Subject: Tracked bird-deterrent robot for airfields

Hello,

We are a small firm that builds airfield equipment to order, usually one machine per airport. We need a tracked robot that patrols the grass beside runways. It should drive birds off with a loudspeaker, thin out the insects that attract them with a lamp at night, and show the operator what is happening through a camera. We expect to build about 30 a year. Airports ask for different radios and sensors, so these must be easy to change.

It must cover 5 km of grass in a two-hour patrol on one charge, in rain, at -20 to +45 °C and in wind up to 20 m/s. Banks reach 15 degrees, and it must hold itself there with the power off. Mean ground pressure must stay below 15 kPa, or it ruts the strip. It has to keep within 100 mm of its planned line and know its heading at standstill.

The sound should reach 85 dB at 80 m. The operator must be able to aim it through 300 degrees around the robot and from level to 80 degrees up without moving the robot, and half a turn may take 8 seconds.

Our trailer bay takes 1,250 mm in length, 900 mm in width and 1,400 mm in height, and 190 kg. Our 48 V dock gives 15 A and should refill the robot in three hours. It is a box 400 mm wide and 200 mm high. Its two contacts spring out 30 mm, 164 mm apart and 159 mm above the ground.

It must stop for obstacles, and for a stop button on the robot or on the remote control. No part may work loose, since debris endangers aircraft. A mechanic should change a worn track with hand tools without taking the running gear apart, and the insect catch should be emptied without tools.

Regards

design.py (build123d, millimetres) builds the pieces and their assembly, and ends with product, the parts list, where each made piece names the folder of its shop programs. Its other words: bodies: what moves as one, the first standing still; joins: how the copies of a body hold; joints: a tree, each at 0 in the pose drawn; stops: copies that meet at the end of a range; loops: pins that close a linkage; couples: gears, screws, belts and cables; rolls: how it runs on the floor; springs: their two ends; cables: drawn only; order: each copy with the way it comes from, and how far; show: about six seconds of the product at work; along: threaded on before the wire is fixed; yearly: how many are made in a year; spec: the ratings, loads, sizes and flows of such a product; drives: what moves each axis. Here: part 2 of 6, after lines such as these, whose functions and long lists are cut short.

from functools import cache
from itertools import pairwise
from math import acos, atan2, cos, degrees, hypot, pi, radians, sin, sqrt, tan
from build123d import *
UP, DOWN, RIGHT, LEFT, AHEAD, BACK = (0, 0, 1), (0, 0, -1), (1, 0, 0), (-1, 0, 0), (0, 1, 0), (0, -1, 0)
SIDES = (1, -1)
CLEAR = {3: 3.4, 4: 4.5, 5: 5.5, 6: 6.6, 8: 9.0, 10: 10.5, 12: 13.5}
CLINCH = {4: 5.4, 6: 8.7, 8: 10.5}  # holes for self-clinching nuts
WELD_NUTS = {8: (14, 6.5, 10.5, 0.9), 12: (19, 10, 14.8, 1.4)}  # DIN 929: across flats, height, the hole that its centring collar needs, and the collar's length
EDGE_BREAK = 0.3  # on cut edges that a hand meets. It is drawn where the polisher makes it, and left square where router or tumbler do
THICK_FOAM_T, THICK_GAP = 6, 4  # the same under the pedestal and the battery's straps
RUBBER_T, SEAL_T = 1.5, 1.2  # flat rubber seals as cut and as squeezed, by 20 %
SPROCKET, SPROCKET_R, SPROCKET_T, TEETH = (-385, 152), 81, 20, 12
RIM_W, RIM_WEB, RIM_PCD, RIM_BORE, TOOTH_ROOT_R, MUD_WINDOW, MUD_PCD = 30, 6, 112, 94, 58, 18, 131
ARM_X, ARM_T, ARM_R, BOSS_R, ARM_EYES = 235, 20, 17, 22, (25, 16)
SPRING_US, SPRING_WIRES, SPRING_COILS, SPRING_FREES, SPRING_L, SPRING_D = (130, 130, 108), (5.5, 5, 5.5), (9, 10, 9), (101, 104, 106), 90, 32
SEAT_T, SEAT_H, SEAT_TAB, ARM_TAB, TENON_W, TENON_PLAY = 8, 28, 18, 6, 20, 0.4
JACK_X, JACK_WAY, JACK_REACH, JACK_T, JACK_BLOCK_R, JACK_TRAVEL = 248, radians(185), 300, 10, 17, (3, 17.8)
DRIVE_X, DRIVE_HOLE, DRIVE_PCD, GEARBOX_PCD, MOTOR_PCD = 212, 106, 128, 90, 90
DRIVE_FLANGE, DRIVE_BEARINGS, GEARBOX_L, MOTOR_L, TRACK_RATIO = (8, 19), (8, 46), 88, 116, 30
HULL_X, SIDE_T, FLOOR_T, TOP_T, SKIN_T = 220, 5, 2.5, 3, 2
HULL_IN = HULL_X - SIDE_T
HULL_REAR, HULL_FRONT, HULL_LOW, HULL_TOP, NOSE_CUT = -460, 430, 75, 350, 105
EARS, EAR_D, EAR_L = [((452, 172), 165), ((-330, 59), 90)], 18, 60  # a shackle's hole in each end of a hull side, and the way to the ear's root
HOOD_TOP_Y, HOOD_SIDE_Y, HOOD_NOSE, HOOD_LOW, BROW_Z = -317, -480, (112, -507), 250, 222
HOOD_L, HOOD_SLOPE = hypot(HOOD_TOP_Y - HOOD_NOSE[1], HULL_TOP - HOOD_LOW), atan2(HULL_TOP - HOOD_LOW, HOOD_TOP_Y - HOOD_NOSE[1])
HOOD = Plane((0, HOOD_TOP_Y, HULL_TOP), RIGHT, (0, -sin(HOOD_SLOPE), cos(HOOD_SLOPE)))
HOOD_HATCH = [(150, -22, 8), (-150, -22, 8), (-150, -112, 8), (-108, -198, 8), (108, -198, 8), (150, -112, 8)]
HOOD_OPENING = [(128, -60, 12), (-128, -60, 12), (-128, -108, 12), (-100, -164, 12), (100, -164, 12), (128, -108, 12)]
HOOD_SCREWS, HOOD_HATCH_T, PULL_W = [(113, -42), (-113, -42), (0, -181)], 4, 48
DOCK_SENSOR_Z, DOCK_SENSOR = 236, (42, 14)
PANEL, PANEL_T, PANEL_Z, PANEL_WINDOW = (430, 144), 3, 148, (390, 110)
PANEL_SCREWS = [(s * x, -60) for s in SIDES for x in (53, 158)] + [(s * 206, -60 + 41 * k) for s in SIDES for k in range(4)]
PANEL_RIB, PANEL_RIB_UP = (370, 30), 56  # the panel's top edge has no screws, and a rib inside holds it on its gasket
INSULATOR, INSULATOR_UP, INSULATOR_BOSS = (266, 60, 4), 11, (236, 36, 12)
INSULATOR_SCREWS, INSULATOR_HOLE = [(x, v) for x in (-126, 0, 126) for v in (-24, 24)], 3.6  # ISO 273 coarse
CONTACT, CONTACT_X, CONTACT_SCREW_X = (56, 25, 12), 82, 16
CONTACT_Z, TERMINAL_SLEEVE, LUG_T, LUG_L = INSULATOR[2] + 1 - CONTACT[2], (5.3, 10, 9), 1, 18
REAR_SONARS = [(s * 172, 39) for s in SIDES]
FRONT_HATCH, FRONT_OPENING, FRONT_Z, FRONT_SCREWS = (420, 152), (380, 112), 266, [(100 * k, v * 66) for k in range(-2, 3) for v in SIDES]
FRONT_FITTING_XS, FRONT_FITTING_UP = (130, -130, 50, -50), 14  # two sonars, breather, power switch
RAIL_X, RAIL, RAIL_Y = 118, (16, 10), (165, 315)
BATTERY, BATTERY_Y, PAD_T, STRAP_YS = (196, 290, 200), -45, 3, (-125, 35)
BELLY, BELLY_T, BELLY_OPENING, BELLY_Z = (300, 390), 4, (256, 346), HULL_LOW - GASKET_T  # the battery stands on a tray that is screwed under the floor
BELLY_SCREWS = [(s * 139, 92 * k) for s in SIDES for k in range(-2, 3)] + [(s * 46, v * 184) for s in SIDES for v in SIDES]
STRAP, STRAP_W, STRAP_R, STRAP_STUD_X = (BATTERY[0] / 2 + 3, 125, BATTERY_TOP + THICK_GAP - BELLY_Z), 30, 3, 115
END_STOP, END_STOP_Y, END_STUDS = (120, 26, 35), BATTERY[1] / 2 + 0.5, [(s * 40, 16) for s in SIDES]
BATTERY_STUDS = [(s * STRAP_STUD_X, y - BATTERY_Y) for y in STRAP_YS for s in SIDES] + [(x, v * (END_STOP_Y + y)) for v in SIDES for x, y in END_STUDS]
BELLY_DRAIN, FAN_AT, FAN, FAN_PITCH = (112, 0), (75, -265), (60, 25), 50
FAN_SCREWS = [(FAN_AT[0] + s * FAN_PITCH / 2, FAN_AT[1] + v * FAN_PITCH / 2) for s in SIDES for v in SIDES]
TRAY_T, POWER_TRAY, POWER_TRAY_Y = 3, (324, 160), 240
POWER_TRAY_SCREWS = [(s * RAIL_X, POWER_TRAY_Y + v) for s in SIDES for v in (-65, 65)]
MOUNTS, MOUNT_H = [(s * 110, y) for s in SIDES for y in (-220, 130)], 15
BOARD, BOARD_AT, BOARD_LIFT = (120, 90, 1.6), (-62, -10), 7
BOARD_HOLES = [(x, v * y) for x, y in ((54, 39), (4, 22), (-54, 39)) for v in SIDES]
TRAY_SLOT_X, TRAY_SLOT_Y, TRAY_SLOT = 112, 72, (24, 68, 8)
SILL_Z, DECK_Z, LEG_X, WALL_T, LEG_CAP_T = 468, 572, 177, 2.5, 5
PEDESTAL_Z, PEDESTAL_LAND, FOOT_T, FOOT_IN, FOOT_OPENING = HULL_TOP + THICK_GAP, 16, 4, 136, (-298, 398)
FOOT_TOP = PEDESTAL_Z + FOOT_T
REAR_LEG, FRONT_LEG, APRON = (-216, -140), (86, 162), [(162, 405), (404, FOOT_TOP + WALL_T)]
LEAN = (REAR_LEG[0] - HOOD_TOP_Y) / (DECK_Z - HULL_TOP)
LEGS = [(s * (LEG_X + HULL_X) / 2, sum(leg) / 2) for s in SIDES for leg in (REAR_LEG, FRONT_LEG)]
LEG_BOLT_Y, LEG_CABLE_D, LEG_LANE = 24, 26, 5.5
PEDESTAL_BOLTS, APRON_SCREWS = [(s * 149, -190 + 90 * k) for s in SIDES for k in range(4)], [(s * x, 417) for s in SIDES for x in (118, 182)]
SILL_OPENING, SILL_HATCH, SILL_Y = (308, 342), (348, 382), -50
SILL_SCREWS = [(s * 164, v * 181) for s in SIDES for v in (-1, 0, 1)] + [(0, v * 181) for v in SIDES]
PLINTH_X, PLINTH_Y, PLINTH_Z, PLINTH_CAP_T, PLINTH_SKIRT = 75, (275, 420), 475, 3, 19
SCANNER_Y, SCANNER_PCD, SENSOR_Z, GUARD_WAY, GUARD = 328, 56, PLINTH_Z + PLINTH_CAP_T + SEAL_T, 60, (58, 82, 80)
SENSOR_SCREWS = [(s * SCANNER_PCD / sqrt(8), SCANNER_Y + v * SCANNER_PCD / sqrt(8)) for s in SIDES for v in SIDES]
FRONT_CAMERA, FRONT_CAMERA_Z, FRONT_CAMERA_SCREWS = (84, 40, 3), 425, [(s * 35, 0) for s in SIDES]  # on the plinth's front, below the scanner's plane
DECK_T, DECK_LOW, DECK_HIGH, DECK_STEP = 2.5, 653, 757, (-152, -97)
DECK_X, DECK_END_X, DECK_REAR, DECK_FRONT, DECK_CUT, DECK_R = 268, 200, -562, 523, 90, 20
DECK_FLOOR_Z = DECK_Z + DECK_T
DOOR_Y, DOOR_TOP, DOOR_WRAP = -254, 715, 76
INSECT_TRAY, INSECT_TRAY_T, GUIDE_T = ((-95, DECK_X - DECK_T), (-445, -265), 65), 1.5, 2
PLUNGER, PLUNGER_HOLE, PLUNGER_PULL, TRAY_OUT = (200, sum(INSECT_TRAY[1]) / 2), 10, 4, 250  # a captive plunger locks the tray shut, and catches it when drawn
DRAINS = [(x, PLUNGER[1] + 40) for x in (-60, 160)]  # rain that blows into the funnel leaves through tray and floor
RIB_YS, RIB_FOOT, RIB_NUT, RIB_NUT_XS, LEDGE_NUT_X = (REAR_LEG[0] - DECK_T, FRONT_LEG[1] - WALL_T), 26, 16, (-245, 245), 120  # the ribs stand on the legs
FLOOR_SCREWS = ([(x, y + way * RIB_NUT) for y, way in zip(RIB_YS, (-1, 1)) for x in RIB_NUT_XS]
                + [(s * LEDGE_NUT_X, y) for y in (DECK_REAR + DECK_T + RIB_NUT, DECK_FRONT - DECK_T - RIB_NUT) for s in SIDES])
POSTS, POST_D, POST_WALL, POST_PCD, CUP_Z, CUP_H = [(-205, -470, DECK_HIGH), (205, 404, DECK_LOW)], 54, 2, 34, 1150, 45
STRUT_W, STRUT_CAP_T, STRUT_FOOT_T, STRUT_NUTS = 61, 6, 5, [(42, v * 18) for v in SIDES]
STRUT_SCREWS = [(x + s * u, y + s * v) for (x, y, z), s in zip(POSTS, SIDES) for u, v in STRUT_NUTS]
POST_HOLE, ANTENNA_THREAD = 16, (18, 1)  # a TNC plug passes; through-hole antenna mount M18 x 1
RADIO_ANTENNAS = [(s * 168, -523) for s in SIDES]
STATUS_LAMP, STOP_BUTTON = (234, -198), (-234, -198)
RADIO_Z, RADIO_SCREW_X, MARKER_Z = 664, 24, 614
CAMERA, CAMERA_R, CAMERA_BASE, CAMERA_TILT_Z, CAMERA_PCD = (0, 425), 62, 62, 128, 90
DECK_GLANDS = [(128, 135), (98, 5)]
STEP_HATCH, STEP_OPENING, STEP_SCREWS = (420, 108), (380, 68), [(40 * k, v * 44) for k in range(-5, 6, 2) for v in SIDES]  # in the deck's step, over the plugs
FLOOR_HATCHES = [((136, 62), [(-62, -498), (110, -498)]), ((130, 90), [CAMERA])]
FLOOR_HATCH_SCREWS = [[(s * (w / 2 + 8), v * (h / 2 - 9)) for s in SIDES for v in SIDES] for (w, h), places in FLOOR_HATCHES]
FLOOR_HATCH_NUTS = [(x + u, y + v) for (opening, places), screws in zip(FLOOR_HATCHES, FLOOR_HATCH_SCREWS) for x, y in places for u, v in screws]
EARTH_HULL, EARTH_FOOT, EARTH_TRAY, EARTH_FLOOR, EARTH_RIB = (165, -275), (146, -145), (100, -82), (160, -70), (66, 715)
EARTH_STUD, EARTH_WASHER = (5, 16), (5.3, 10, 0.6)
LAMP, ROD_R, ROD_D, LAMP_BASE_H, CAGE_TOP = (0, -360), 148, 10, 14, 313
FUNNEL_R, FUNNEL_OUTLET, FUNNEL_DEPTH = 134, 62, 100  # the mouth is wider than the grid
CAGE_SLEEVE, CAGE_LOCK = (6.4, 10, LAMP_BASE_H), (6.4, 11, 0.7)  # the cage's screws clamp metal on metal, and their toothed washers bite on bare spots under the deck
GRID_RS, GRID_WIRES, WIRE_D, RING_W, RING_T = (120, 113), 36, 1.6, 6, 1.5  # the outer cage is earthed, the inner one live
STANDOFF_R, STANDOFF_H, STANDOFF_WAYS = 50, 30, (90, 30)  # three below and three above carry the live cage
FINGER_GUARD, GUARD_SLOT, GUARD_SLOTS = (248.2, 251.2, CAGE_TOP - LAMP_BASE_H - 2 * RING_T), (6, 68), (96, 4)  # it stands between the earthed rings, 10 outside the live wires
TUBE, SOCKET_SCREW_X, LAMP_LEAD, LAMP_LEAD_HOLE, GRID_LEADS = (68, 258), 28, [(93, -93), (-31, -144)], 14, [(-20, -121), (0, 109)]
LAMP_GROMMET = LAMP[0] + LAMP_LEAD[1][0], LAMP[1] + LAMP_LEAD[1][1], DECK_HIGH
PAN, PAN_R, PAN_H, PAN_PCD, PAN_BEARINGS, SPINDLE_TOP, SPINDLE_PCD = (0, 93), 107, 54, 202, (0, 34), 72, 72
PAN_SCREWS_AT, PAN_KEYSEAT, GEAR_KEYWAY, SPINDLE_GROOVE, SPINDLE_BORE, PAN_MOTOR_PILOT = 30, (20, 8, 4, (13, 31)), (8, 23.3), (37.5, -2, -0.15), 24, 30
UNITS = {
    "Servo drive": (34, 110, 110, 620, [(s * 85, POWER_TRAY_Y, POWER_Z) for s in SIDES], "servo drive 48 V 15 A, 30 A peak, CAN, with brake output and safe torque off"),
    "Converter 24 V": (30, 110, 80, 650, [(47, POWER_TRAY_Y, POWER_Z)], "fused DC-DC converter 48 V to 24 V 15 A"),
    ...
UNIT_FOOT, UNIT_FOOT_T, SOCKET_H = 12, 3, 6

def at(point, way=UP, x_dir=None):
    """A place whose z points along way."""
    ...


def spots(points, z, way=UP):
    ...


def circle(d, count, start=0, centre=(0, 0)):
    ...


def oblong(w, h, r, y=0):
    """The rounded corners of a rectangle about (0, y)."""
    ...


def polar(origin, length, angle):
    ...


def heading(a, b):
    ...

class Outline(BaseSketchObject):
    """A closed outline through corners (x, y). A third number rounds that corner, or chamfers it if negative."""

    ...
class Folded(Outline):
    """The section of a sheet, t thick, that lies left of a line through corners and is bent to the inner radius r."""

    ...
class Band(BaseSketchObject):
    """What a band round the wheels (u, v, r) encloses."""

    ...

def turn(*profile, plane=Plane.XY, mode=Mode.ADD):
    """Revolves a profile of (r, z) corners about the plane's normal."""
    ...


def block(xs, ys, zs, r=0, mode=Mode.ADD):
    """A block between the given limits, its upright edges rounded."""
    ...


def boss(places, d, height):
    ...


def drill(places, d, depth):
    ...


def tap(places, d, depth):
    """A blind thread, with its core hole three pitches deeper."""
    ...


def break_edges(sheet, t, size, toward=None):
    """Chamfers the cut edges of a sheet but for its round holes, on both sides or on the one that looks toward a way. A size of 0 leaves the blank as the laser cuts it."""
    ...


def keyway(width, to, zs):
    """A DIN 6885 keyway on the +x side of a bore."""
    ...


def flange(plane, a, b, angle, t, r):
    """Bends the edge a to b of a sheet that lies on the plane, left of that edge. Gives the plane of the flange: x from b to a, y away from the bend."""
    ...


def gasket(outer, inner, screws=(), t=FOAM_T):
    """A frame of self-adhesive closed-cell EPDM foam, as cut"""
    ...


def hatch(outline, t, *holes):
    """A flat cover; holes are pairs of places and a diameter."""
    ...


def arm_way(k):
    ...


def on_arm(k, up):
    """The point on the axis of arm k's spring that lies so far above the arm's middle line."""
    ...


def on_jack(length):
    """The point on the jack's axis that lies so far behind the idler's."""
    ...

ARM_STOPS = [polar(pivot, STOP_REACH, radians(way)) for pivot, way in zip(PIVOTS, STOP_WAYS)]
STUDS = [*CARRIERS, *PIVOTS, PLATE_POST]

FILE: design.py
@cache
def make_sprocket_rim():
    with BuildPart() as rim:
        turn((RIM_BORE / 2, 0, -0.5), (SPROCKET_R, 0, -1), (SPROCKET_R, RIM_W, -1), (SPROCKET_R - 6, RIM_W, -0.5), (SPROCKET_R - 6, RIM_WEB), (RIM_BORE / 2, RIM_WEB, -0.5))
        drill(spots(circle(MUD_PCD, TEETH), RIM_WEB), MUD_WINDOW, RIM_WEB)  # each lug pushes the soil out of its gap through these windows
        drill(spots(circle(RIM_PCD, 4, 45), RIM_WEB), CLEAR[6], RIM_WEB)
    return rim.part


@cache
def make_end_washer():
    return make_ring(CLEAR[10], 42, SIDE_T)


@cache
def make_gearbox_case():
    with BuildPart() as case:
        turn((24, 3), (34.98, 3, -0.5), (34.98, 0), (52, 0, -1), (52, -20), (47, -20), (47, 16 - GEARBOX_L), (52, 16 - GEARBOX_L), (52, -GEARBOX_L, -1),
             (35, -GEARBOX_L), (35, 4 - GEARBOX_L), (16.1, 4 - GEARBOX_L), (16.1, -62.1), (18.1, -62.1), (18.1, -52), (38.1, -52), (38.1, -34), (20.1, -34), (20.1, -1), (24, -1))
        drill(spots(circle(GEARBOX_PCD, 4, 45), 0), 6, 14)
        drill(spots(circle(MOTOR_PCD, 4, 45), -GEARBOX_L, DOWN), 5, 12)
    return case.part


@cache
def make_gearbox_output():
    with BuildPart() as carrier:
        turn((0, -51.9), (38, -51.9), (38, -34.1), (20, -34.1), (20, -1), (12.5, -1, -0.5), (12.5, -47), (0, -47))
        keyway(8, 15.8, (-47, 0))
    return carrier.part


@cache
def make_gearbox_input():
    with BuildPart() as sun:
        turn((0, -52.2), (18, -52.2), (18, -62), (16, -62), (16, 5 - GEARBOX_L), (9.5, 5 - GEARBOX_L, -0.5), (9.5, 32 - GEARBOX_L), (0, 32 - GEARBOX_L))
        keyway(6, 12.3, (-GEARBOX_L, 32 - GEARBOX_L))
    return sun.part


@cache
def make_track_motor():  # 80 frame: pilot 70, four holes on a 90 circle, shaft 19; winding, then the brake, then the encoder's cap
    with BuildPart() as stator:
        turn((9.6, 3), (34.98, 3, -0.5), (34.98, 0), (52, 0, -1), (52, -8), (40, -8), (40, -70), (38.5, -70), (38.5, -72), (40, -72), (40, -98, -1), (30, -98), (30, -MOTOR_L, -2),
             (0, -MOTOR_L), (0, -108.1), (7.1, -108.1), (7.1, -60.1), (24.5, -60.1), (24.5, -15.9), (9.6, -15.9))
        block((38, 50), (-8, 8), (-66, -26), 2)
        drill(spots(circle(MOTOR_PCD, 4, 45), 0), CLEAR[5], 8)
    return stator.part


@cache
def make_track_motor_rotor():
    with BuildPart() as rotor:
        turn((0, 30), (9.5, 30, -0.5), (9.5, -16), (24, -16), (24, -60), (7, -60), (7, -108), (0, -108))
        block((0, 12), (-3, 3), (8, 28))
    return rotor.part


# ---------------------------------------------------------------- Hull

HULL_LINE = [(HULL_REAR, HULL_LOW), (HULL_FRONT - NOSE_CUT, HULL_LOW), (HULL_FRONT, HULL_LOW + NOSE_CUT), (HULL_FRONT, HULL_TOP)]
FRONT = Plane((0, HULL_FRONT, FRONT_Z), LEFT, AHEAD)
BELLY_PLANE = Plane((0, BATTERY_Y, HULL_LOW), RIGHT, DOWN)
FRONT_FITTINGS = [(-x, FRONT_FITTING_UP) for x in FRONT_FITTING_XS]
HOOD_LINE = [(-HULL_IN, HOOD_SIDE_Y), (-HOOD_NOSE[0], HOOD_NOSE[1]), HOOD_NOSE, (HULL_IN, HOOD_SIDE_Y)]


@cache
def make_hull_side(edge=EDGE_BREAK):
    with BuildPart() as side:
        with BuildSketch():
            Outline(HULL_LINE[0], *((*corner, 2 * FLOOR_T) for corner in HULL_LINE[1:3]), HULL_LINE[3], (HOOD_TOP_Y, HULL_TOP), (HOOD_SIDE_Y, HOOD_LOW),
                    (HOOD_SIDE_Y, BROW_Z + SKIN_T), (HULL_REAR, BROW_Z + SKIN_T))
            for hole, way in EARS:
                Band([(*hole, EAR_D), (*polar(hole, EAR_L, radians(way)), 2 * EAR_D)])
                with Locations(hole):
                    Circle(EAR_D / 2, mode=Mode.SUBTRACT)
            with Locations(SPROCKET):
                Circle(DRIVE_HOLE / 2, mode=Mode.SUBTRACT)
            with Locations(*STUDS, *ARM_STOPS):
                Circle(WELD_NUTS[12][2] / 2, mode=Mode.SUBTRACT)
            with Locations(*(Location(on_arm(k, ARM_R + SPRING_L + SEAT_H / 2), degrees(arm_way(k))) for k in range(3))):
                Rectangle(SEAT_T + TENON_PLAY, TENON_W + TENON_PLAY, mode=Mode.SUBTRACT)
            with Locations(Location(on_jack(JACK_REACH + JACK_T / 2), degrees(JACK_WAY))):
                Rectangle(JACK_T + TENON_PLAY, TENON_W + TENON_PLAY, mode=Mode.SUBTRACT)
        extrude(amount=SIDE_T)
        drill(spots(circle(DRIVE_PCD, 6, 30, SPROCKET), SIDE_T), 5, SIDE_T)
        break_edges(side, SIDE_T, edge)
    return side.part


@cache
def make_hull_floor(edge=EDGE_BREAK):
    with BuildPart() as floor:
        with BuildSketch(Plane.YZ):
            Folded(HULL_LINE, FLOOR_T, FLOOR_T)
        extrude(amount=HULL_IN, both=True)
        with BuildSketch(FRONT):  # the way to isolator, fuses and drives
            RectangleRounded(*FRONT_OPENING, 10)
        extrude(amount=-FLOOR_T, mode=Mode.SUBTRACT)
        drill([FRONT.location * Location(p) for p in FRONT_SCREWS], CLINCH[6], FLOOR_T)
        with BuildSketch(BELLY_PLANE):  # the battery's way out
            RectangleRounded(*BELLY_OPENING, 10)
        extrude(amount=-FLOOR_T, mode=Mode.SUBTRACT)
        drill([BELLY_PLANE.location * Location(p) for p in BELLY_SCREWS], CLINCH[6], FLOOR_T)
        break_edges(floor, FLOOR_T, edge)
    return floor.part


@cache
def make_hull_top():
    with BuildPart() as top:
        block((-HULL_IN, HULL_IN), (HOOD_TOP_Y + 1.4, HULL_FRONT - FLOOR_T), (0, TOP_T))
        for xs, ys in (((-195, 25), (-296, -240)), ((1 - FOOT_IN, FOOT_IN - 1), (-200, 110)), ((-195, 195), (150, 396))):
            block(xs, ys, (0, TOP_T), 10, Mode.SUBTRACT)
        drill(spots([FAN_AT], TOP_T), FAN[0] - 5, TOP_T)
        drill(spots(FAN_SCREWS, TOP_T), CLINCH[4], TOP_T)
        drill(spots(PEDESTAL_BOLTS, TOP_T), WELD_NUTS[8][2], TOP_T)
        drill(spots([EARTH_HULL], TOP_T), EARTH_STUD[0], TOP_T)
        drill(spots(MOUNTS + APRON_SCREWS, TOP_T), CLINCH[6], TOP_T)
    return top.part


@cache
def make_rear_frame():
    with BuildPart() as frame:
        block((-HULL_IN, HULL_IN), (HULL_LOW + FLOOR_T - PANEL_Z, BROW_Z + SKIN_T - PANEL_Z), (0, SIDE_T))
        with BuildSketch():
            with Locations((0, 5)):
                RectangleRounded(*PANEL_WINDOW, 8)
        extrude(amount=SIDE_T, mode=Mode.SUBTRACT)
        drill(spots(PANEL_SCREWS, SIDE_T), 5, SIDE_T)
    return frame.part


@cache
def make_floor_rail():
    with BuildPart() as rail:
        block((-RAIL[0] / 2, RAIL[0] / 2), RAIL_Y, (0, RAIL[1]))
        drill(spots([(0, y) for x, y in POWER_TRAY_SCREWS if x > 0], RAIL[1]), 6, RAIL[1])
    return rail.part


@cache
def make_hood(edge=EDGE_BREAK):
    under, shoulder = HOOD.offset(-SKIN_T), HULL_IN - 14
    corner = Vector(HULL_IN, HOOD_SIDE_Y, HOOD_LOW)
    crease = HOOD.from_local_coords((shoulder, 0)) - Vector(*HOOD_NOSE, HOOD_LOW)
    fold = round((corner - Vector(*HOOD_NOSE, HOOD_LOW)).cross(crease).get_angle(HOOD.z_dir), 1)
    with BuildPart() as hood:
        with BuildSketch(under):
            Outline((-HOOD_NOSE[0], -HOOD_L), (HOOD_NOSE[0], -HOOD_L), (shoulder, 0), (-shoulder, 0))
            Outline(*HOOD_OPENING, mode=Mode.SUBTRACT)
        extrude(amount=SKIN_T)
        for s in SIDES:
            wing = flange(under, *[(s * HOOD_NOSE[0], -HOOD_L), (s * shoulder, 0)][::s], -fold, SKIN_T, SKIN_T)
            outer = [tuple(wing.to_local_coords(Vector(s * (HULL_IN - 0.1), y, z)))[:2] for y, z in ((HOOD_SIDE_Y, HOOD_LOW), (HOOD_TOP_Y - 0.4, HULL_TOP - 0.6))]
            with BuildSketch(wing):
                Outline((0, 0), (crease.length, 0), *outer[::s])
            extrude(amount=SKIN_T)
        drill([HOOD.location * Location(p) for p in HOOD_SCREWS], CLINCH[6], SKIN_T)
        break_edges(hood, SKIN_T, edge, toward=HOOD.z_dir)
    return hood.part


@cache
def make_hood_lip(edge=EDGE_BREAK):
    with BuildPart() as lip:
        with BuildSketch(Plane.XY.offset(BROW_Z + SKIN_T)):
            Folded(HOOD_LINE, SKIN_T, SKIN_T)
        extrude(amount=HOOD_LOW - BROW_Z - 2 * SKIN_T)
        with BuildSketch(Plane.XZ.offset(-HOOD_NOSE[1])):
            with Locations((0, DOCK_SENSOR_Z)):
                RectangleRounded(DOCK_SENSOR[0] + 0.4, DOCK_SENSOR[1] + 0.4, 2)
        extrude(amount=-SKIN_T, mode=Mode.SUBTRACT)
        break_edges(lip, SKIN_T, edge)
    return lip.part


@cache
def make_brow(edge=EDGE_BREAK):
    with BuildPart() as brow:
        with BuildSketch():
            Outline((HULL_X, HULL_REAR), (-HULL_X, HULL_REAR), (-HULL_X, HOOD_SIDE_Y - 10, 3), (-HOOD_NOSE[0], HOOD_NOSE[1] - 8, 20), (HOOD_NOSE[0], HOOD_NOSE[1] - 8, 20), (HULL_X, HOOD_SIDE_Y - 10, 3))
        extrude(amount=SKIN_T)
        break_edges(brow, SKIN_T, edge)
    return brow.part


@cache
def make_brow_gusset():
    return hatch([(HULL_REAR, BROW_Z), (HOOD_SIDE_Y - 4, BROW_Z), (HOOD_SIDE_Y - 4, BROW_Z - 8), (HULL_REAR - 6, BROW_Z - 24), (HULL_REAR, BROW_Z - 24)], SIDE_T - 1)


@cache
def make_hood_hatch():
    return hatch(HOOD_HATCH, HOOD_HATCH_T, (HOOD_SCREWS, CLEAR[6]))


@cache
def make_hood_gasket():
    return gasket(HOOD_HATCH, HOOD_OPENING, HOOD_SCREWS)


@cache
def make_front_hatch():
    return hatch(oblong(*FRONT_HATCH, 8), WALL_T, (FRONT_SCREWS, CLEAR[6]), (FRONT_FITTINGS, 16.5))


@cache
def make_front_gasket():
    return gasket(oblong(*FRONT_HATCH, 8), oblong(*FRONT_OPENING, 10), FRONT_SCREWS)


@cache
def make_hatch_pull():  # it is welded to the hatch
    with BuildPart() as pull:
        with BuildSketch(Plane.YZ):
            Folded([(-8, 0), (11, 0), polar((11, 0), 15, radians(60))], SKIN_T, SKIN_T)
        extrude(amount=PULL_W / 2, both=True)
        drill(spots([(0, 0)], SKIN_T), CLEAR[6], SKIN_T)
    return pull.part


@cache
def make_end_panel(edge=EDGE_BREAK):
    with BuildPart() as panel:
        with BuildSketch():
            RectangleRounded(*PANEL, 3)
            with Locations((0, INSULATOR_UP)):
                RectangleRounded(INSULATOR_BOSS[0] + 1, INSULATOR_BOSS[1] + 1, 3, mode=Mode.SUBTRACT)
        extrude(amount=PANEL_T)
        drill(spots(PANEL_SCREWS, PANEL_T), CLEAR[5], PANEL_T)
        drill(spots(REAR_SONARS, PANEL_T), 16.5, PANEL_T)
        drill(spots([(x, v + INSULATOR_UP) for x, v in INSULATOR_SCREWS], PANEL_T), 3, PANEL_T)
        break_edges(panel, PANEL_T, edge)
    return panel.part


@cache
def make_panel_rib():  # it passes through the frame's window, and is stitch welded from below
    half, deep = PANEL_RIB[0] / 2, PANEL_RIB[1]
    return hatch([(-half, 0), (half, 0), (half, deep / 2, 3), (half - deep, deep, 10), (deep - half, deep, 10), (-half, deep / 2, 3)], PANEL_T)


@cache
def make_panel_gasket():
    return gasket(oblong(*PANEL, 3), oblong(*PANEL_WINDOW, 8, 5), PANEL_SCREWS)


@cache
def make_contact_insulator():  # it is bedded on the panel in sealant, as the contacts are in it
    (w, h, t), (boss_w, boss_h, deep) = INSULATOR, INSULATOR_BOSS
    with BuildPart() as insulator:
        block((-w / 2, w / 2), (-h / 2, h / 2), (0, t), 4)
        block((-boss_w / 2, boss_w / 2), (-boss_h / 2, boss_h / 2), (-deep, 0), 3)
        block((-46, 46), (-14, 14), (-deep, 0), 3, Mode.SUBTRACT)
        for s in SIDES:
            block((s * CONTACT_X - CONTACT[0] / 2 - 0.3, s * CONTACT_X + CONTACT[0] / 2 + 0.3), (-CONTACT[1] / 2 - 0.3, CONTACT[1] / 2 + 0.3), (t + 1 - CONTACT[2], t), mode=Mode.SUBTRACT)
        drill(spots([(s * CONTACT_X + v * CONTACT_SCREW_X, 0) for s in SIDES for v in SIDES], 0), CLEAR[4], deep)
        drill(spots([(s * CONTACT_X, 0) for s in SIDES], 0), TERMINAL_SLEEVE[1] + 1, deep)  # the terminal's sleeve passes freely
        drill(spots(INSULATOR_SCREWS, t), INSULATOR_HOLE, t)
    return insulator.part


@cache
def make_charging_contact():
    with BuildPart() as contact:
        Box(*CONTACT, align=(Align.CENTER, Align.CENTER, Align.MIN))
        tap(spots([(s * CONTACT_SCREW_X, 0) for s in SIDES], 0, DOWN), 4, 7)
        tap(spots([(0, 0)], 0, DOWN), 5, 6.5)  # the lead's lug is clamped here, metal on metal
    return contact.part


@cache
def make_battery_strap():
    leg, foot, high = STRAP
    with BuildPart() as strap:
        with BuildSketch(Plane.XZ):
            Folded([(-foot, 0), (-leg, 0), (-leg, high), (leg, high), (leg, 0), (foot, 0)], SKIN_T, STRAP_R)
        extrude(amount=STRAP_W / 2, both=True)
        drill(spots([(s * STRAP_STUD_X, 0) for s in SIDES], SKIN_T), CLEAR[6], SKIN_T)
    return strap.part


@cache
def make_battery_pad():
    with BuildPart() as pad:
        with BuildSketch():
            RectangleRounded(BATTERY[0], BATTERY[1], 6)
        extrude(amount=PAD_T)
    return pad.part


@cache
def make_strap_pad():  # as cut; the strap squeezes it by a third
    return hatch(oblong(BATTERY[0] - 16, STRAP_W, 2), THICK_FOAM_T)


@cache
def make_battery_stop():
    width, foot, high = END_STOP
    with BuildPart() as stop:
        with BuildSketch(Plane.YZ):
            Folded([(0, high), (0, 0), (foot, 0)], TRAY_T, TRAY_T)
        extrude(amount=width / 2, both=True)
        drill(spots(END_STUDS, TRAY_T), CLEAR[6], TRAY_T)
    return stop.part


@cache
def make_belly_tray():
    return hatch(oblong(*BELLY, 8), BELLY_T, (BELLY_SCREWS, CLEAR[6]), (BATTERY_STUDS, 6), ([BELLY_DRAIN, *circle(15, 2, 90, BELLY_DRAIN)], 4))


@cache
def make_belly_gasket():
    return gasket(oblong(*BELLY, 8), oblong(*BELLY_OPENING, 10), BELLY_SCREWS)


def unit_screws(*names):
    return [(x, y + v * (UNITS[name][1] + UNIT_FOOT) / 2, z) for name in names for x, y, z in UNITS[name][4] for v in SIDES]


POWER_UNITS = ("Servo drive", "Converter 24 V", "Converter 12 V", "Contactor", "Main fuse", "Amplifier fuse")
TRAY_UNITS = ("Computer", "Inertial unit", "Amplifier", "Positioning receiver", "Router")
LAMP_UNITS = ("Lamp ballast", "Grid transformer")
FLOOR_UNITS = ("Pan-tilt controller", "Deck socket")
TRAY_SLOTS = [(s * TRAY_SLOT_X, TRAY_SLOT_Y) for s in SIDES]


@cache
def make_power_tray():
    with BuildPart() as tray:
        block((-POWER_TRAY[0] / 2, POWER_TRAY[0] / 2), (POWER_TRAY_Y - POWER_TRAY[1] / 2, POWER_TRAY_Y + POWER_TRAY[1] / 2), (0, TRAY_T), 6)
        drill(spots(POWER_TRAY_SCREWS, TRAY_T), CLEAR[6], TRAY_T)
        drill(spots([p[:2] for p in unit_screws(*POWER_UNITS)], TRAY_T), CLINCH[4], TRAY_T)
    return tray.part


@cache
def make_electronics_tray():
    with BuildPart() as tray:
        block((6 - FOOT_IN, FOOT_IN - 6), (MOUNTS[0][1] - 12, MOUNTS[1][1] + 12), (0, TRAY_T), 6)
        drill(spots(MOUNTS, TRAY_T), CLEAR[6], TRAY_T)
        with BuildSketch():
            with Locations(*TRAY_SLOTS):
                RectangleRounded(*TRAY_SLOT)
        extrude(amount=TRAY_T, mode=Mode.SUBTRACT)
        drill(spots([EARTH_TRAY], TRAY_T), EARTH_STUD[0], TRAY_T)
        drill(spots([p[:2] for p in unit_screws(*TRAY_UNITS)], TRAY_T), CLINCH[4], TRAY_T)
        drill(spots([(BOARD_AT[0] + x, BOARD_AT[1] + y) for x, y in BOARD_HOLES], TRAY_T), 4.2, TRAY_T)
    return tray.part


@cache
def make_control_board():
    with BuildPart() as board:
        Box(*BOARD, align=(Align.CENTER, Align.CENTER, Align.MIN))
        drill(spots(BOARD_HOLES, BOARD[2]), 3.2, BOARD[2])
    return board.part


# ---------------------------------------------------------------- Pedestal

PEDESTAL_PLAN = oblong(2 * HULL_X, HULL_FRONT - HOOD_TOP_Y, 2, (HULL_FRONT + HOOD_TOP_Y) / 2)
PLINTH_FRONT = Plane((0, PLINTH_Y[1], FRONT_CAMERA_Z), LEFT, AHEAD)


def leaning(z):
    """The point of the pedestal's rear face at height z."""
    return HOOD_TOP_Y + LEAN * (z - HULL_TOP), z


def apron(y):
    """The point of the slope ahead of the pedestal at y."""
    (y0, z0), (y1, z1) = APRON
    return y, z0 + (z1 - z0) * (y - y0) / (y1 - y0)


@cache
def make_pedestal_side():
    with BuildPart() as side:
        with BuildSketch():
            Outline(leaning(FOOT_TOP), (APRON[1][0], FOOT_TOP), APRON[1], (*APRON[0], WALL_T), (FRONT_LEG[1], DECK_Z), (FRONT_LEG[0], DECK_Z), (FRONT_LEG[0], SILL_Z),
                    (REAR_LEG[1], SILL_Z), (REAR_LEG[1], DECK_Z), leaning(DECK_Z))
        extrude(amount=WALL_T)
    return side.part


@cache
def make_pedestal_skin(edge=EDGE_BREAK):
    inner = HULL_X - WALL_T
    with BuildPart() as skin:
        with BuildSketch(Plane.YZ):
            Folded([APRON[1], APRON[0], (FRONT_LEG[1], SILL_Z), leaning(SILL_Z), leaning(FOOT_TOP + 1.05)], WALL_T, WALL_T)
        extrude(amount=inner, both=True)
        for s in SIDES:  # two tongues rise unbent as the backs of the rear legs
            with BuildSketch(Plane.YZ.offset(s * LEG_X)):
                Outline(polar(leaning(SILL_Z - 6), 5, pi - atan2(LEAN, 1)), polar(leaning(SILL_Z - 6), -8, pi - atan2(LEAN, 1)), (REAR_LEG[1] - WALL_T, SILL_Z - 10), (REAR_LEG[1] - WALL_T, SILL_Z + 5), (HOOD_TOP_Y, SILL_Z + 5))
            extrude(amount=HULL_X, dir=(s, 0, 0), mode=Mode.SUBTRACT)
            with BuildSketch(Plane.YZ.offset(s * inner)):
                Folded([leaning(DECK_Z), leaning(SILL_Z - 10)], WALL_T, WALL_T)
            extrude(amount=inner - LEG_X - WALL_T, dir=(-s, 0, 0))
        block((-SILL_OPENING[0] / 2, SILL_OPENING[0] / 2), (SILL_Y - SILL_OPENING[1] / 2, SILL_Y + SILL_OPENING[1] / 2), (SILL_Z - WALL_T, SILL_Z), 10, Mode.SUBTRACT)
        drill(spots([(x, y + SILL_Y) for x, y in SILL_SCREWS], SILL_Z), CLINCH[4], WALL_T)
        drill(spots(LEGS[1::2], SILL_Z), LEG_CABLE_D, WALL_T)
        with BuildSketch(Plane((0, *apron((PLINTH_Y[0] + APRON[1][0]) / 2)), RIGHT, (0, APRON[0][1] - APRON[1][1], APRON[1][0] - APRON[0][0]))):
            RectangleRounded(2 * PLINTH_X - 24, APRON[1][0] - PLINTH_Y[0] - 24, 10)
        extrude(amount=-WALL_T, mode=Mode.SUBTRACT)
        break_edges(skin, WALL_T, edge)
    return skin.part


@cache
def make_right_rear_leg():
    with BuildPart() as leg:
        with BuildSketch(Plane.XY.offset(SILL_Z)):
            Folded([(HULL_X - WALL_T, REAR_LEG[1]), (LEG_X, REAR_LEG[1]), (LEG_X, HOOD_TOP_Y)], WALL_T, WALL_T)
        extrude(amount=DECK_Z - SILL_Z)
        with BuildSketch(Plane.YZ):
            Outline(leaning(HULL_TOP), leaning(DECK_HIGH), (HULL_REAR, DECK_HIGH))
        extrude(amount=HULL_X, mode=Mode.SUBTRACT)
    return leg.part


@cache
def make_left_rear_leg():
    with BuildPart() as leg:
        add(make_right_rear_leg())
        mirror(about=Plane.YZ, mode=Mode.REPLACE)
    return leg.part


@cache
def make_front_leg():
    across, half = (HULL_X - LEG_X) / 2, (FRONT_LEG[1] - FRONT_LEG[0]) / 2
    with BuildPart() as leg:
        with BuildSketch():
            Folded([(across - WALL_T, half), (-across, half), (-across, -half), (across - WALL_T, -half)], WALL_T, WALL_T)
        extrude(amount=DECK_Z - SILL_Z)
    return leg.part


@cache
def make_leg_cap():
    with BuildPart() as cap:
        with BuildSketch():
            RectangleRounded(HULL_X - LEG_X - 2 * WALL_T, FRONT_LEG[1] - FRONT_LEG[0] - 2 * WALL_T - 0.6, 3)
            Circle(LEG_CABLE_D / 2, mode=Mode.SUBTRACT)
        extrude(amount=LEG_CAP_T)
        drill(spots([(0, v * LEG_BOLT_Y) for v in SIDES], LEG_CAP_T), CLINCH[8], LEG_CAP_T)
    return cap.part


@cache
def make_pedestal_foot():  # one flat frame, on which the whole pedestal is welded
    ys, wide = [y for x, y in PEDESTAL_BOLTS], HULL_X - PEDESTAL_LAND - 2
    half = [(wide, FOOT_OPENING[0]), (wide, min(ys) - 50), (FOOT_IN, min(ys) - 20), (FOOT_IN, max(ys) + 20), (wide, max(ys) + 50), (wide, FOOT_OPENING[1])]
    with BuildPart() as foot:
        with BuildSketch():
            Outline(*PEDESTAL_PLAN)
            Outline(*((s * x, y, 6) for s in SIDES for x, y in half[::s]), mode=Mode.SUBTRACT)
        extrude(amount=FOOT_T)
        drill(spots(PEDESTAL_BOLTS, FOOT_T), CLEAR[8], FOOT_T)
        drill(spots(APRON_SCREWS, FOOT_T), CLEAR[6], FOOT_T)
        drill(spots([EARTH_FOOT], FOOT_T), EARTH_STUD[0], FOOT_T)
    return foot.part


@cache
def make_pedestal_gasket():  # the foot presses it all round
    rear, front = HOOD_TOP_Y + PEDESTAL_LAND, FOOT_OPENING[1] + 6
    return gasket(PEDESTAL_PLAN, oblong(2 * (HULL_X - PEDESTAL_LAND), front - rear, 6, (front + rear) / 2), APRON_SCREWS, THICK_FOAM_T)


@cache
def make_sill_hatch():
    return hatch(oblong(*SILL_HATCH, 8), WALL_T, (SILL_SCREWS, CLEAR[4]))


@cache
def make_sill_gasket():
    return gasket(oblong(*SILL_HATCH, 8), oblong(*SILL_OPENING, 10), SILL_SCREWS)


def round_seal(r, screws, d, hole):
    """A flat seal under a sensor; it grips the screws"""
    with BuildPart() as seal:
        boss(spots([(0, 0)], 0), 2 * r, RUBBER_T)
        drill(spots(screws, RUBBER_T), d, RUBBER_T)
        drill(spots([(0, 0)], RUBBER_T), hole, RUBBER_T)
    return seal.part


@cache
def make_plinth_seal():
    return round_seal(38, circle(SCANNER_PCD, 4, 45), 4, 16)


@cache
def make_dome_seal():
    return round_seal(CAMERA_R, circle(CAMERA_PCD, 4, 45), 5, 70)


@cache
def make_camera_seal():
    return hatch(oblong(*FRONT_CAMERA[:2], 4), RUBBER_T, (FRONT_CAMERA_SCREWS, 4), ([(0, 0)], 16))


@cache
def make_plinth_cap():
    """Two guards stand edgewise to the scanner, 60 degrees off the way ahead."""
    (rear, front), (near, far, high), t, top = PLINTH_Y, GUARD, PLINTH_CAP_T, PLINTH_Z + PLINTH_CAP_T
    with BuildPart() as cap:
        block((-PLINTH_X - t, PLINTH_X + t), (rear - t, front + t), (top - PLINTH_SKIRT, top), t)
        fillet(cap.faces().sort_by(Axis.Z)[-1].edges(), 2)
        block((-PLINTH_X - 0.6, PLINTH_X + 0.6), (rear - 0.6, front + 0.6), (top - PLINTH_SKIRT, PLINTH_Z), mode=Mode.SUBTRACT)
        for s in SIDES:
            way = Vector(s * sin(radians(GUARD_WAY)), cos(radians(GUARD_WAY)))
            with BuildSketch(Plane((0, SCANNER_Y, top), way, way.cross(Vector(UP)))):
                Outline((near, 0), (far, 0), (far, high, 6), (near, high, 3))
                with Locations(*(((near + far) / 2, z) for z in (22, 60))):
                    Circle(5, mode=Mode.SUBTRACT)
            extrude(amount=2.5, both=True)
        drill(spots(SENSOR_SCREWS, top), CLEAR[4], t)
        drill(spots([(0, SCANNER_Y)], top), 16, t)
    return cap.part

@cache
def make_scanner_plinth():
    rear, front = PLINTH_Y
    with BuildPart() as plinth:
        with BuildSketch(Plane.YZ):
            Folded([(front, FOOT_TOP), (front, PLINTH_Z), (rear, PLINTH_Z), apron(rear)], WALL_T, WALL_T)
        extrude(amount=PLINTH_X - WALL_T, both=True)
        drill(spots(SENSOR_SCREWS, PLINTH_Z), CLEAR[4], WALL_T)
        drill([at((0, SCANNER_Y, PLINTH_Z)), PLINTH_FRONT.location], 16, WALL_T)
        drill([PLINTH_FRONT.location * Location(p) for p in FRONT_CAMERA_SCREWS], CLINCH[4], WALL_T)
    return plinth.part


@cache
def make_plinth_cheek():
    with BuildPart() as cheek:
        with BuildSketch():
            Outline(apron(PLINTH_Y[0]), APRON[1], (APRON[1][0], FOOT_TOP), (PLINTH_Y[1], FOOT_TOP), *((y, PLINTH_Z, 2 * WALL_T) for y in PLINTH_Y[::-1]))
        extrude(amount=WALL_T)
    return cheek.part


# ---------------------------------------------------------------- Deck

DECK_LINE = [(0, DECK_REAR), (DECK_END_X, DECK_REAR), (DECK_X, DECK_REAR + DECK_CUT), (DECK_X, DECK_FRONT - DECK_CUT), (DECK_END_X, DECK_FRONT), (0, DECK_FRONT)]
DECK_PROFILE = [(DECK_FRONT, DECK_LOW), (DECK_STEP[1], DECK_LOW), (DECK_STEP[0], DECK_HIGH), (DECK_REAR, DECK_HIGH)]
STEP = Plane((0, sum(DECK_STEP) / 2, (DECK_LOW + DECK_HIGH) / 2), RIGHT, (0, DECK_HIGH - DECK_LOW, DECK_STEP[1] - DECK_STEP[0]))
DOOR_WAY = heading(DECK_LINE[2], DECK_LINE[1])
MARKER_WAY = heading(DECK_LINE[3], DECK_LINE[4]) - pi / 2
MARKERS = [at((s * (DECK_X + DECK_END_X) / 2, DECK_FRONT - DECK_CUT / 2, MARKER_Z), (s * cos(MARKER_WAY), sin(MARKER_WAY), 0), UP) for s in SIDES]


def deck_plan(inset):
    """The corners of the deck's outline, so far inside its walls' outer faces."""
    ways = [heading(a, b) for a, b in pairwise(DECK_LINE)]
    half = [(*polar(corner, inset / cos((going - coming) / 2), (coming + going + pi) / 2), DECK_R + DECK_T - inset) for corner, (coming, going) in zip(DECK_LINE[1:], pairwise(ways))]
    return half + [(-x, y, r) for x, y, r in half[::-1]]


def deck_wall():
    with BuildPart() as wall:
        with BuildSketch(Plane.XY.offset(DECK_Z)):
            Folded(DECK_LINE, DECK_T, DECK_R)
        extrude(amount=DECK_HIGH - DECK_Z)
        with BuildSketch(Plane.YZ):
            Outline((DECK_FRONT + 1, DECK_LOW), (DECK_FRONT + 1, DECK_HIGH + 1), (DECK_STEP[0] - 10, DECK_HIGH + 1), (DECK_STEP[0] - 10, DECK_HIGH), (*DECK_PROFILE[2], 2 * DECK_T), (*DECK_PROFILE[1], DECK_T))
        extrude(amount=DECK_X, mode=Mode.SUBTRACT)
        drill([MARKERS[0]], 22.3, DECK_T + 1)
        drill([at((RADIO_SCREW_X, DECK_REAR, RADIO_Z + 40), BACK)], CLEAR[5], DECK_T)
        drill([at((RADIO_SCREW_X, DECK_REAR, RADIO_Z), BACK)], 14, DECK_T)
    return wall.part


@cache
def make_right_deck_wall(edge=EDGE_BREAK):
    end = polar(DECK_LINE[2], DOOR_WRAP + 1, DOOR_WAY)
    with BuildPart() as wall:
        add(deck_wall())
        with BuildSketch(Plane.XY.offset(DECK_Z)):  # the opening for the insect tray's door
            Outline(polar(end, 10, DOOR_WAY + pi / 2), (DECK_X + 20, DECK_REAR), (DECK_X + 20, DOOR_Y + 1), (DECK_END_X, DOOR_Y + 1), polar(end, 10, DOOR_WAY - pi / 2))
        extrude(amount=DOOR_TOP + 1 - DECK_Z, mode=Mode.SUBTRACT)
        break_edges(wall, DECK_T, edge)
    return wall.part


@cache
def make_left_deck_wall(edge=EDGE_BREAK):
    with BuildPart() as wall:
        add(deck_wall())
        mirror(about=Plane.YZ, mode=Mode.REPLACE)
        break_edges(wall, DECK_T, edge)
    return wall.part


@cache
def make_deck_top():
    with BuildPart() as top:
        with BuildSketch(Plane.YZ):
            Folded(DECK_PROFILE, DECK_T, DECK_T)
        extrude(amount=DECK_X, both=True)
        with BuildSketch():
            Outline(*deck_plan(DECK_T))
        extrude(amount=DECK_HIGH, mode=Mode.INTERSECT)
        drill(spots([LAMP], DECK_HIGH), 2 * FUNNEL_R - 2, DECK_T)
        drill(spots(circle(2 * ROD_R, 4, 0, LAMP), DECK_HIGH), CLEAR[6], DECK_T)
        drill(spots(RADIO_ANTENNAS, DECK_HIGH) + spots(DECK_GLANDS, DECK_LOW), 16.5, DECK_T)
        drill(spots([STATUS_LAMP, STOP_BUTTON], DECK_HIGH), 22.3, DECK_T)  # IEC 60947-5-1 panel holes
        drill([at(place) for place in POSTS], POST_HOLE, DECK_T)
        drill([at(LAMP_GROMMET)], LAMP_LEAD_HOLE, DECK_T)
        for x, y, z in POSTS:
            drill(spots(circle(POST_PCD, 4, 45, (x, y)), z), CLEAR[6], DECK_T)
        drill(spots([PAN], DECK_LOW), 178, DECK_T)
        drill(spots(circle(PAN_PCD, 6, PAN_SCREWS_AT, PAN), DECK_LOW), CLEAR[6], DECK_T)
        drill(spots([CAMERA], DECK_LOW), 24, DECK_T)
        drill(spots(circle(CAMERA_PCD, 4, 45, CAMERA), DECK_LOW), CLEAR[5], DECK_T)
        with BuildSketch(STEP):  # the way to the deck's plugs
            RectangleRounded(*STEP_OPENING, 10)
        extrude(amount=-DECK_T, mode=Mode.SUBTRACT)
        drill([STEP.location * Location(p) for p in STEP_SCREWS], CLINCH[4], DECK_T)
    return top.part


@cache
def make_step_hatch():
    return hatch(oblong(*STEP_HATCH, 8), DECK_T, (STEP_SCREWS, CLEAR[4]))


@cache
def make_step_gasket():
    return gasket(oblong(*STEP_HATCH, 8), oblong(*STEP_OPENING, 10), STEP_SCREWS)


def floor_hatch(k):
    """A cover under an opening of the deck's floor"""
    (w, h), places = FLOOR_HATCHES[k]
    return hatch(oblong(w + 30, h + 10, 6), DECK_T, (FLOOR_HATCH_SCREWS[k], CLEAR[4]))


@cache
def make_rear_floor_hatch():
    return floor_hatch(0)


@cache
def make_front_floor_hatch():
    return floor_hatch(1)


@cache
def make_deck_floor():
    with BuildPart() as floor:
        with BuildSketch():
            Outline(*deck_plan(DECK_T + 0.5))
            with Locations(polar(polar(DECK_LINE[2], 44, DOOR_WAY), 20, DOOR_WAY - pi / 2)):  # two fingers reach up behind the door, and draw the tray
                SlotOverall(52, 24, degrees(DOOR_WAY), mode=Mode.SUBTRACT)
            for opening, places in FLOOR_HATCHES:
                with Locations(*places):
                    RectangleRounded(*opening, 8, mode=Mode.SUBTRACT)
        extrude(amount=DECK_T)
        drill(spots(LEGS, DECK_T), LEG_CABLE_D, DECK_T)
        drill(spots([(x, y + v * LEG_BOLT_Y) for x, y in LEGS for v in SIDES], DECK_T), CLEAR[8], DECK_T)
        drill(spots([*FLOOR_SCREWS, *STRUT_SCREWS, *DRAINS], DECK_T), CLEAR[6], DECK_T)
        drill(spots([PLUNGER], DECK_T), PLUNGER_HOLE, DECK_T)
        drill(spots(FLOOR_HATCH_NUTS, DECK_T), CLINCH[4], DECK_T)
        drill(spots([p[:2] for p in unit_screws(*FLOOR_UNITS)], DECK_T), CLINCH[4], DECK_T)
        drill(spots([EARTH_FLOOR], DECK_T), EARTH_STUD[0], DECK_T)
    return floor.part


def rib(half, height, nut_xs, cable_xs=()):
    """An angle that stands on the deck's floor, its foot toward +y"""
    with BuildPart() as angle:
        with BuildSketch(Plane.YZ):
            Folded([(0, height), (0, 0), (RIB_FOOT, 0)], DECK_T, DECK_T)
        extrude(amount=half, both=True)
        drill(spots([(x, RIB_NUT) for x in nut_xs], DECK_T), CLINCH[6], DECK_T)
        for x in cable_xs:
            drill([at((x, 0, min(height / 2 + 4, 100)), BACK)], min(height - 36, 90), DECK_T)
    return angle.part


@cache
def make_rear_rib():
    with BuildPart() as angle:
        add(rib(DECK_X - DECK_T, DECK_HIGH - DECK_T - DECK_FLOOR_Z, RIB_NUT_XS, (-170, 0, 170)))
        drill([at((-EARTH_RIB[0], 0, EARTH_RIB[1] - DECK_FLOOR_Z), BACK)], EARTH_STUD[0], DECK_T)
    return angle.part


@cache
def make_front_rib():
    return rib(DECK_X - DECK_T, DECK_LOW - DECK_T - DECK_FLOOR_Z, RIB_NUT_XS, (-190, 0, 190))


@cache
def make_deck_ledge():
    return rib(LEDGE_NUT_X + 30, RIB_FOOT, (-LEDGE_NUT_X, LEDGE_NUT_X))


@cache
def make_tray_door():
    with BuildPart() as door:
        with BuildSketch(Plane.XY.offset(DECK_Z)):
            Folded([polar(DECK_LINE[2], DOOR_WRAP, DOOR_WAY), DECK_LINE[2], (DECK_X, DOOR_Y)], DECK_T, DECK_R)
        extrude(amount=DOOR_TOP - DECK_Z)
    return door.part


@cache
def make_insect_tray():
    (x0, x1), (y0, y1), high = INSECT_TRAY
    t = gap = INSECT_TRAY_T
    corners = [(x0 + 2 * t, y0 + 2 * t), (x1 - 2 * t, y0 + 2 * t), (x1 - 2 * t, y1 - 2 * t), (x0 + 2 * t, y1 - 2 * t)]
    with BuildPart() as tray:
        with BuildSketch():
            Outline(*((x, y, -gap) for x, y in corners))
        extrude(amount=t)
        for a, b in pairwise([*corners, corners[0]]):
            length = hypot(b[0] - a[0], b[1] - a[1]) - 2 * gap
            with BuildSketch(flange(Plane.XY, polar(a, gap, heading(a, b)), polar(b, gap, heading(b, a)), 90, t, t)):
                Outline((0, 0), (length, 0), (length, high - 2 * t, 2), (0, high - 2 * t, 2))
            extrude(amount=t)
        drill(spots([PLUNGER, (PLUNGER[0] - TRAY_OUT, PLUNGER[1])], t), 6.4, t)
        drill(spots(DRAINS, t), 3, t)
    return tray.part


@cache
def make_tray_guide():  # the tray's wall runs at y = 0, under the lip
    (x0, x1), _, high = INSECT_TRAY
    with BuildPart() as guide:
        with BuildSketch(Plane.YZ):
            Folded([(-11, high + 1.5), (1, high + 1.5), (1, 0), (17, 0)], GUIDE_T, GUIDE_T)
        extrude(amount=(x1 - x0) / 2 - 5, both=True)
    return guide.part


@cache
def make_post_tube(length):
    return make_ring(POST_D - 2 * POST_WALL, POST_D, length)


def make_rear_post():
    return make_post_tube(CUP_Z - DECK_HIGH - 4)


def make_front_post():
    return make_post_tube(CUP_Z - DECK_LOW - 4)


@cache
def make_post_foot():
    spigot = POST_D / 2 - POST_WALL - 0.15
    with BuildPart() as foot:
        turn((POST_HOLE / 2, 0, -0.5), (31, 0), (31, 4, -1), (spigot, 4), (spigot, 14, -1), (POST_HOLE / 2, 14, -0.5))
        drill(spots(circle(POST_PCD, 4, 45), 14), 6, 14)
    return foot.part


def strut(deck):
    """A channel under a post, open toward +x. It turns a push on the post into forces along the deck's top and floor"""
    half = STRUT_W / 2
    with BuildPart() as channel:
        with BuildSketch():
            Folded([(half, half), (-half, half), (-half, -half), (half, -half)], DECK_T, DECK_T)
        extrude(amount=deck - DECK_T - STRUT_CAP_T - STRUT_FOOT_T - DECK_FLOOR_Z)
    return channel.part


@cache
def make_rear_strut():
    return strut(DECK_HIGH)


@cache
def make_front_strut():
    return strut(DECK_LOW)


@cache
def make_strut_cap():
    return hatch(oblong(STRUT_W, STRUT_W, 2 * DECK_T), STRUT_CAP_T, (circle(POST_PCD, 4, 45), CLEAR[6]), ([(0, 0)], POST_HOLE))


@cache
def make_strut_foot():  # the post's screws and their key pass through its middle
    half = STRUT_W / 2
    return hatch([(x, y, 2 * DECK_T) for x, y in ((-half, -half), (54, -half), (54, half), (-half, half))], STRUT_FOOT_T, (STRUT_NUTS, CLINCH[6]), ([(0, 0)], 46))


@cache
def make_antenna_cup():  # M18 x 1 through-hole antenna mount; the TNC plug hangs inside
    spigot = POST_D / 2 - POST_WALL - 0.15
    with BuildPart() as cup:
        turn((20, -10), (spigot, -10, -1), (spigot, 0), (POST_D / 2, 0), (POST_D / 2, 4), (43, 22), (43, 36), (36, CUP_H), (ANTENNA_THREAD[0] / 2, CUP_H), (ANTENNA_THREAD[0] / 2, CUP_H - 20), (20, CUP_H - 20))
    return cup.part


# ---------------------------------------------------------------- Insect lamp

def grid_wires():
    """Each live wire stands midway behind two earthed ones: the poles alternate all round, with 10.7 between them for an insect to bridge."""
    return [circle(2 * r, GRID_WIRES, k * 180 / GRID_WIRES) for k, r in enumerate(GRID_RS)]


STANDOFFS = [circle(2 * STANDOFF_R, 3, way) for way in STANDOFF_WAYS]


@cache
def make_lamp_base():
    h, r, outlet, low = LAMP_BASE_H, FUNNEL_R, FUNNEL_OUTLET, -FUNNEL_DEPTH
    with BuildPart() as base:
        turn((ROD_R + 10, 0), (ROD_R + 10, h, 2), (r, h), (outlet, low + 6), (outlet, low), (outlet + 3, low), (outlet + 3, low + 5), (r + 1.6, h - 3), (ROD_R + 7, h - 3), (ROD_R + 7, 0))
        boss(spots(circle(2 * ROD_R - 2, 4), 0), 21, h)
        boss(spots(LAMP_LEAD[1:], 0), LAMP_LEAD_HOLE + 6, h)
        with PolarLocations(r / 2 - 1, 3, STANDOFF_WAYS[0]):  # a spider carries the tube's holder and the live cage
            with Locations((0, 0, h - 6)):
                Box(r - 2, 5, 8)
        boss(spots([(0, 0)], h - 10), 28, 10)
        boss(spots(STANDOFFS[0], h - 10), 14, 10)
        pitch = STANDOFF_R * cos(radians(30)) / 2
        with BuildSketch(Plane.XY.offset(low)):  # bars keep a hand out of the funnel while the tray is out. The spider's screws are driven between them
            Circle(outlet + 2.5)
            with Locations((0, 64), (0, -39)):
                with GridLocations(pitch, 0, 7, 1):
                    Rectangle(pitch - 3, 100, mode=Mode.SUBTRACT)
        extrude(amount=8)
        drill(spots(circle(2 * ROD_R, 4), h), CAGE_SLEEVE[1] + 0.5, h)
        drill(spots([(0, 0), *STANDOFFS[0]], h), CLEAR[4], h)
        drill(spots(LAMP_LEAD[1:], h), LAMP_LEAD_HOLE + 0.5, h)
    return base.part


@cache
def make_cage_rod():
    length = CAGE_TOP - LAMP_BASE_H - 2 * RING_T
    with BuildPart() as rod:
        Cylinder(ROD_D / 2, length, align=(Align.CENTER, Align.CENTER, Align.MIN))
        tap([at((0, 0, 0), DOWN), at((0, 0, length))], 6, 14)
    return rod.part


def grid_wire(length):
    with BuildPart() as wire:
        boss(spots([(0, 0)], 0), WIRE_D, length)
    return wire.part


@cache
def make_grid_wire():
    return grid_wire(CAGE_TOP - LAMP_BASE_H)


@cache
def make_live_wire():
    return grid_wire(CAGE_TOP - LAMP_BASE_H - 2 * STANDOFF_H)


def grid_ring(pole, radii, eye_r, ways, hole, edge):
    """A flat ring with a notch for each wire of its pole, and arms to the eyes that hold it."""
    root = sum(radii) / 2
    with BuildPart() as ring:
        with BuildSketch():
            Circle(max(radii))
            Circle(min(radii), mode=Mode.SUBTRACT)
            with PolarLocations((root + eye_r) / 2, *ways):
                Rectangle(abs(root - eye_r), 10)
            with PolarLocations(eye_r, *ways):
                Circle(1.35 * hole)
                Circle(hole / 2, mode=Mode.SUBTRACT)
        extrude(amount=RING_T)
        if edge:
            chamfer(ring.edges().filter_by(Axis.Z, reverse=True), edge)
        drill(spots(grid_wires()[pole], RING_T), WIRE_D, RING_T)
    return ring.part


@cache
def make_outer_grid_ring(edge=EDGE_BREAK):  # its eyes lie under the cage rods' ends
    return grid_ring(0, (GRID_RS[0], GRID_RS[0] + RING_W), ROD_R, (4, 0), CLEAR[6], edge)


@cache
def make_inner_grid_ring(edge=EDGE_BREAK):
    return grid_ring(1, (GRID_RS[1], GRID_RS[1] - RING_W), STANDOFF_R, (3, STANDOFF_WAYS[0]), CLEAR[4], edge)


@cache
def make_finger_guard():  # its sheet is laser-cut and tumbled, then rolled and welded along its seam
    (wide, high), (count, rows) = GUARD_SLOT, GUARD_SLOTS
    with BuildPart() as guard:
        add(make_ring(*FINGER_GUARD))
        with PolarLocations(FINGER_GUARD[0] / 2, count):
            with Locations(*((0, 0, FINGER_GUARD[2] / 2 + (k - (rows - 1) / 2) * (high + 4)) for k in range(rows))):
                Box(6, wide, high, mode=Mode.SUBTRACT)
    return guard.part
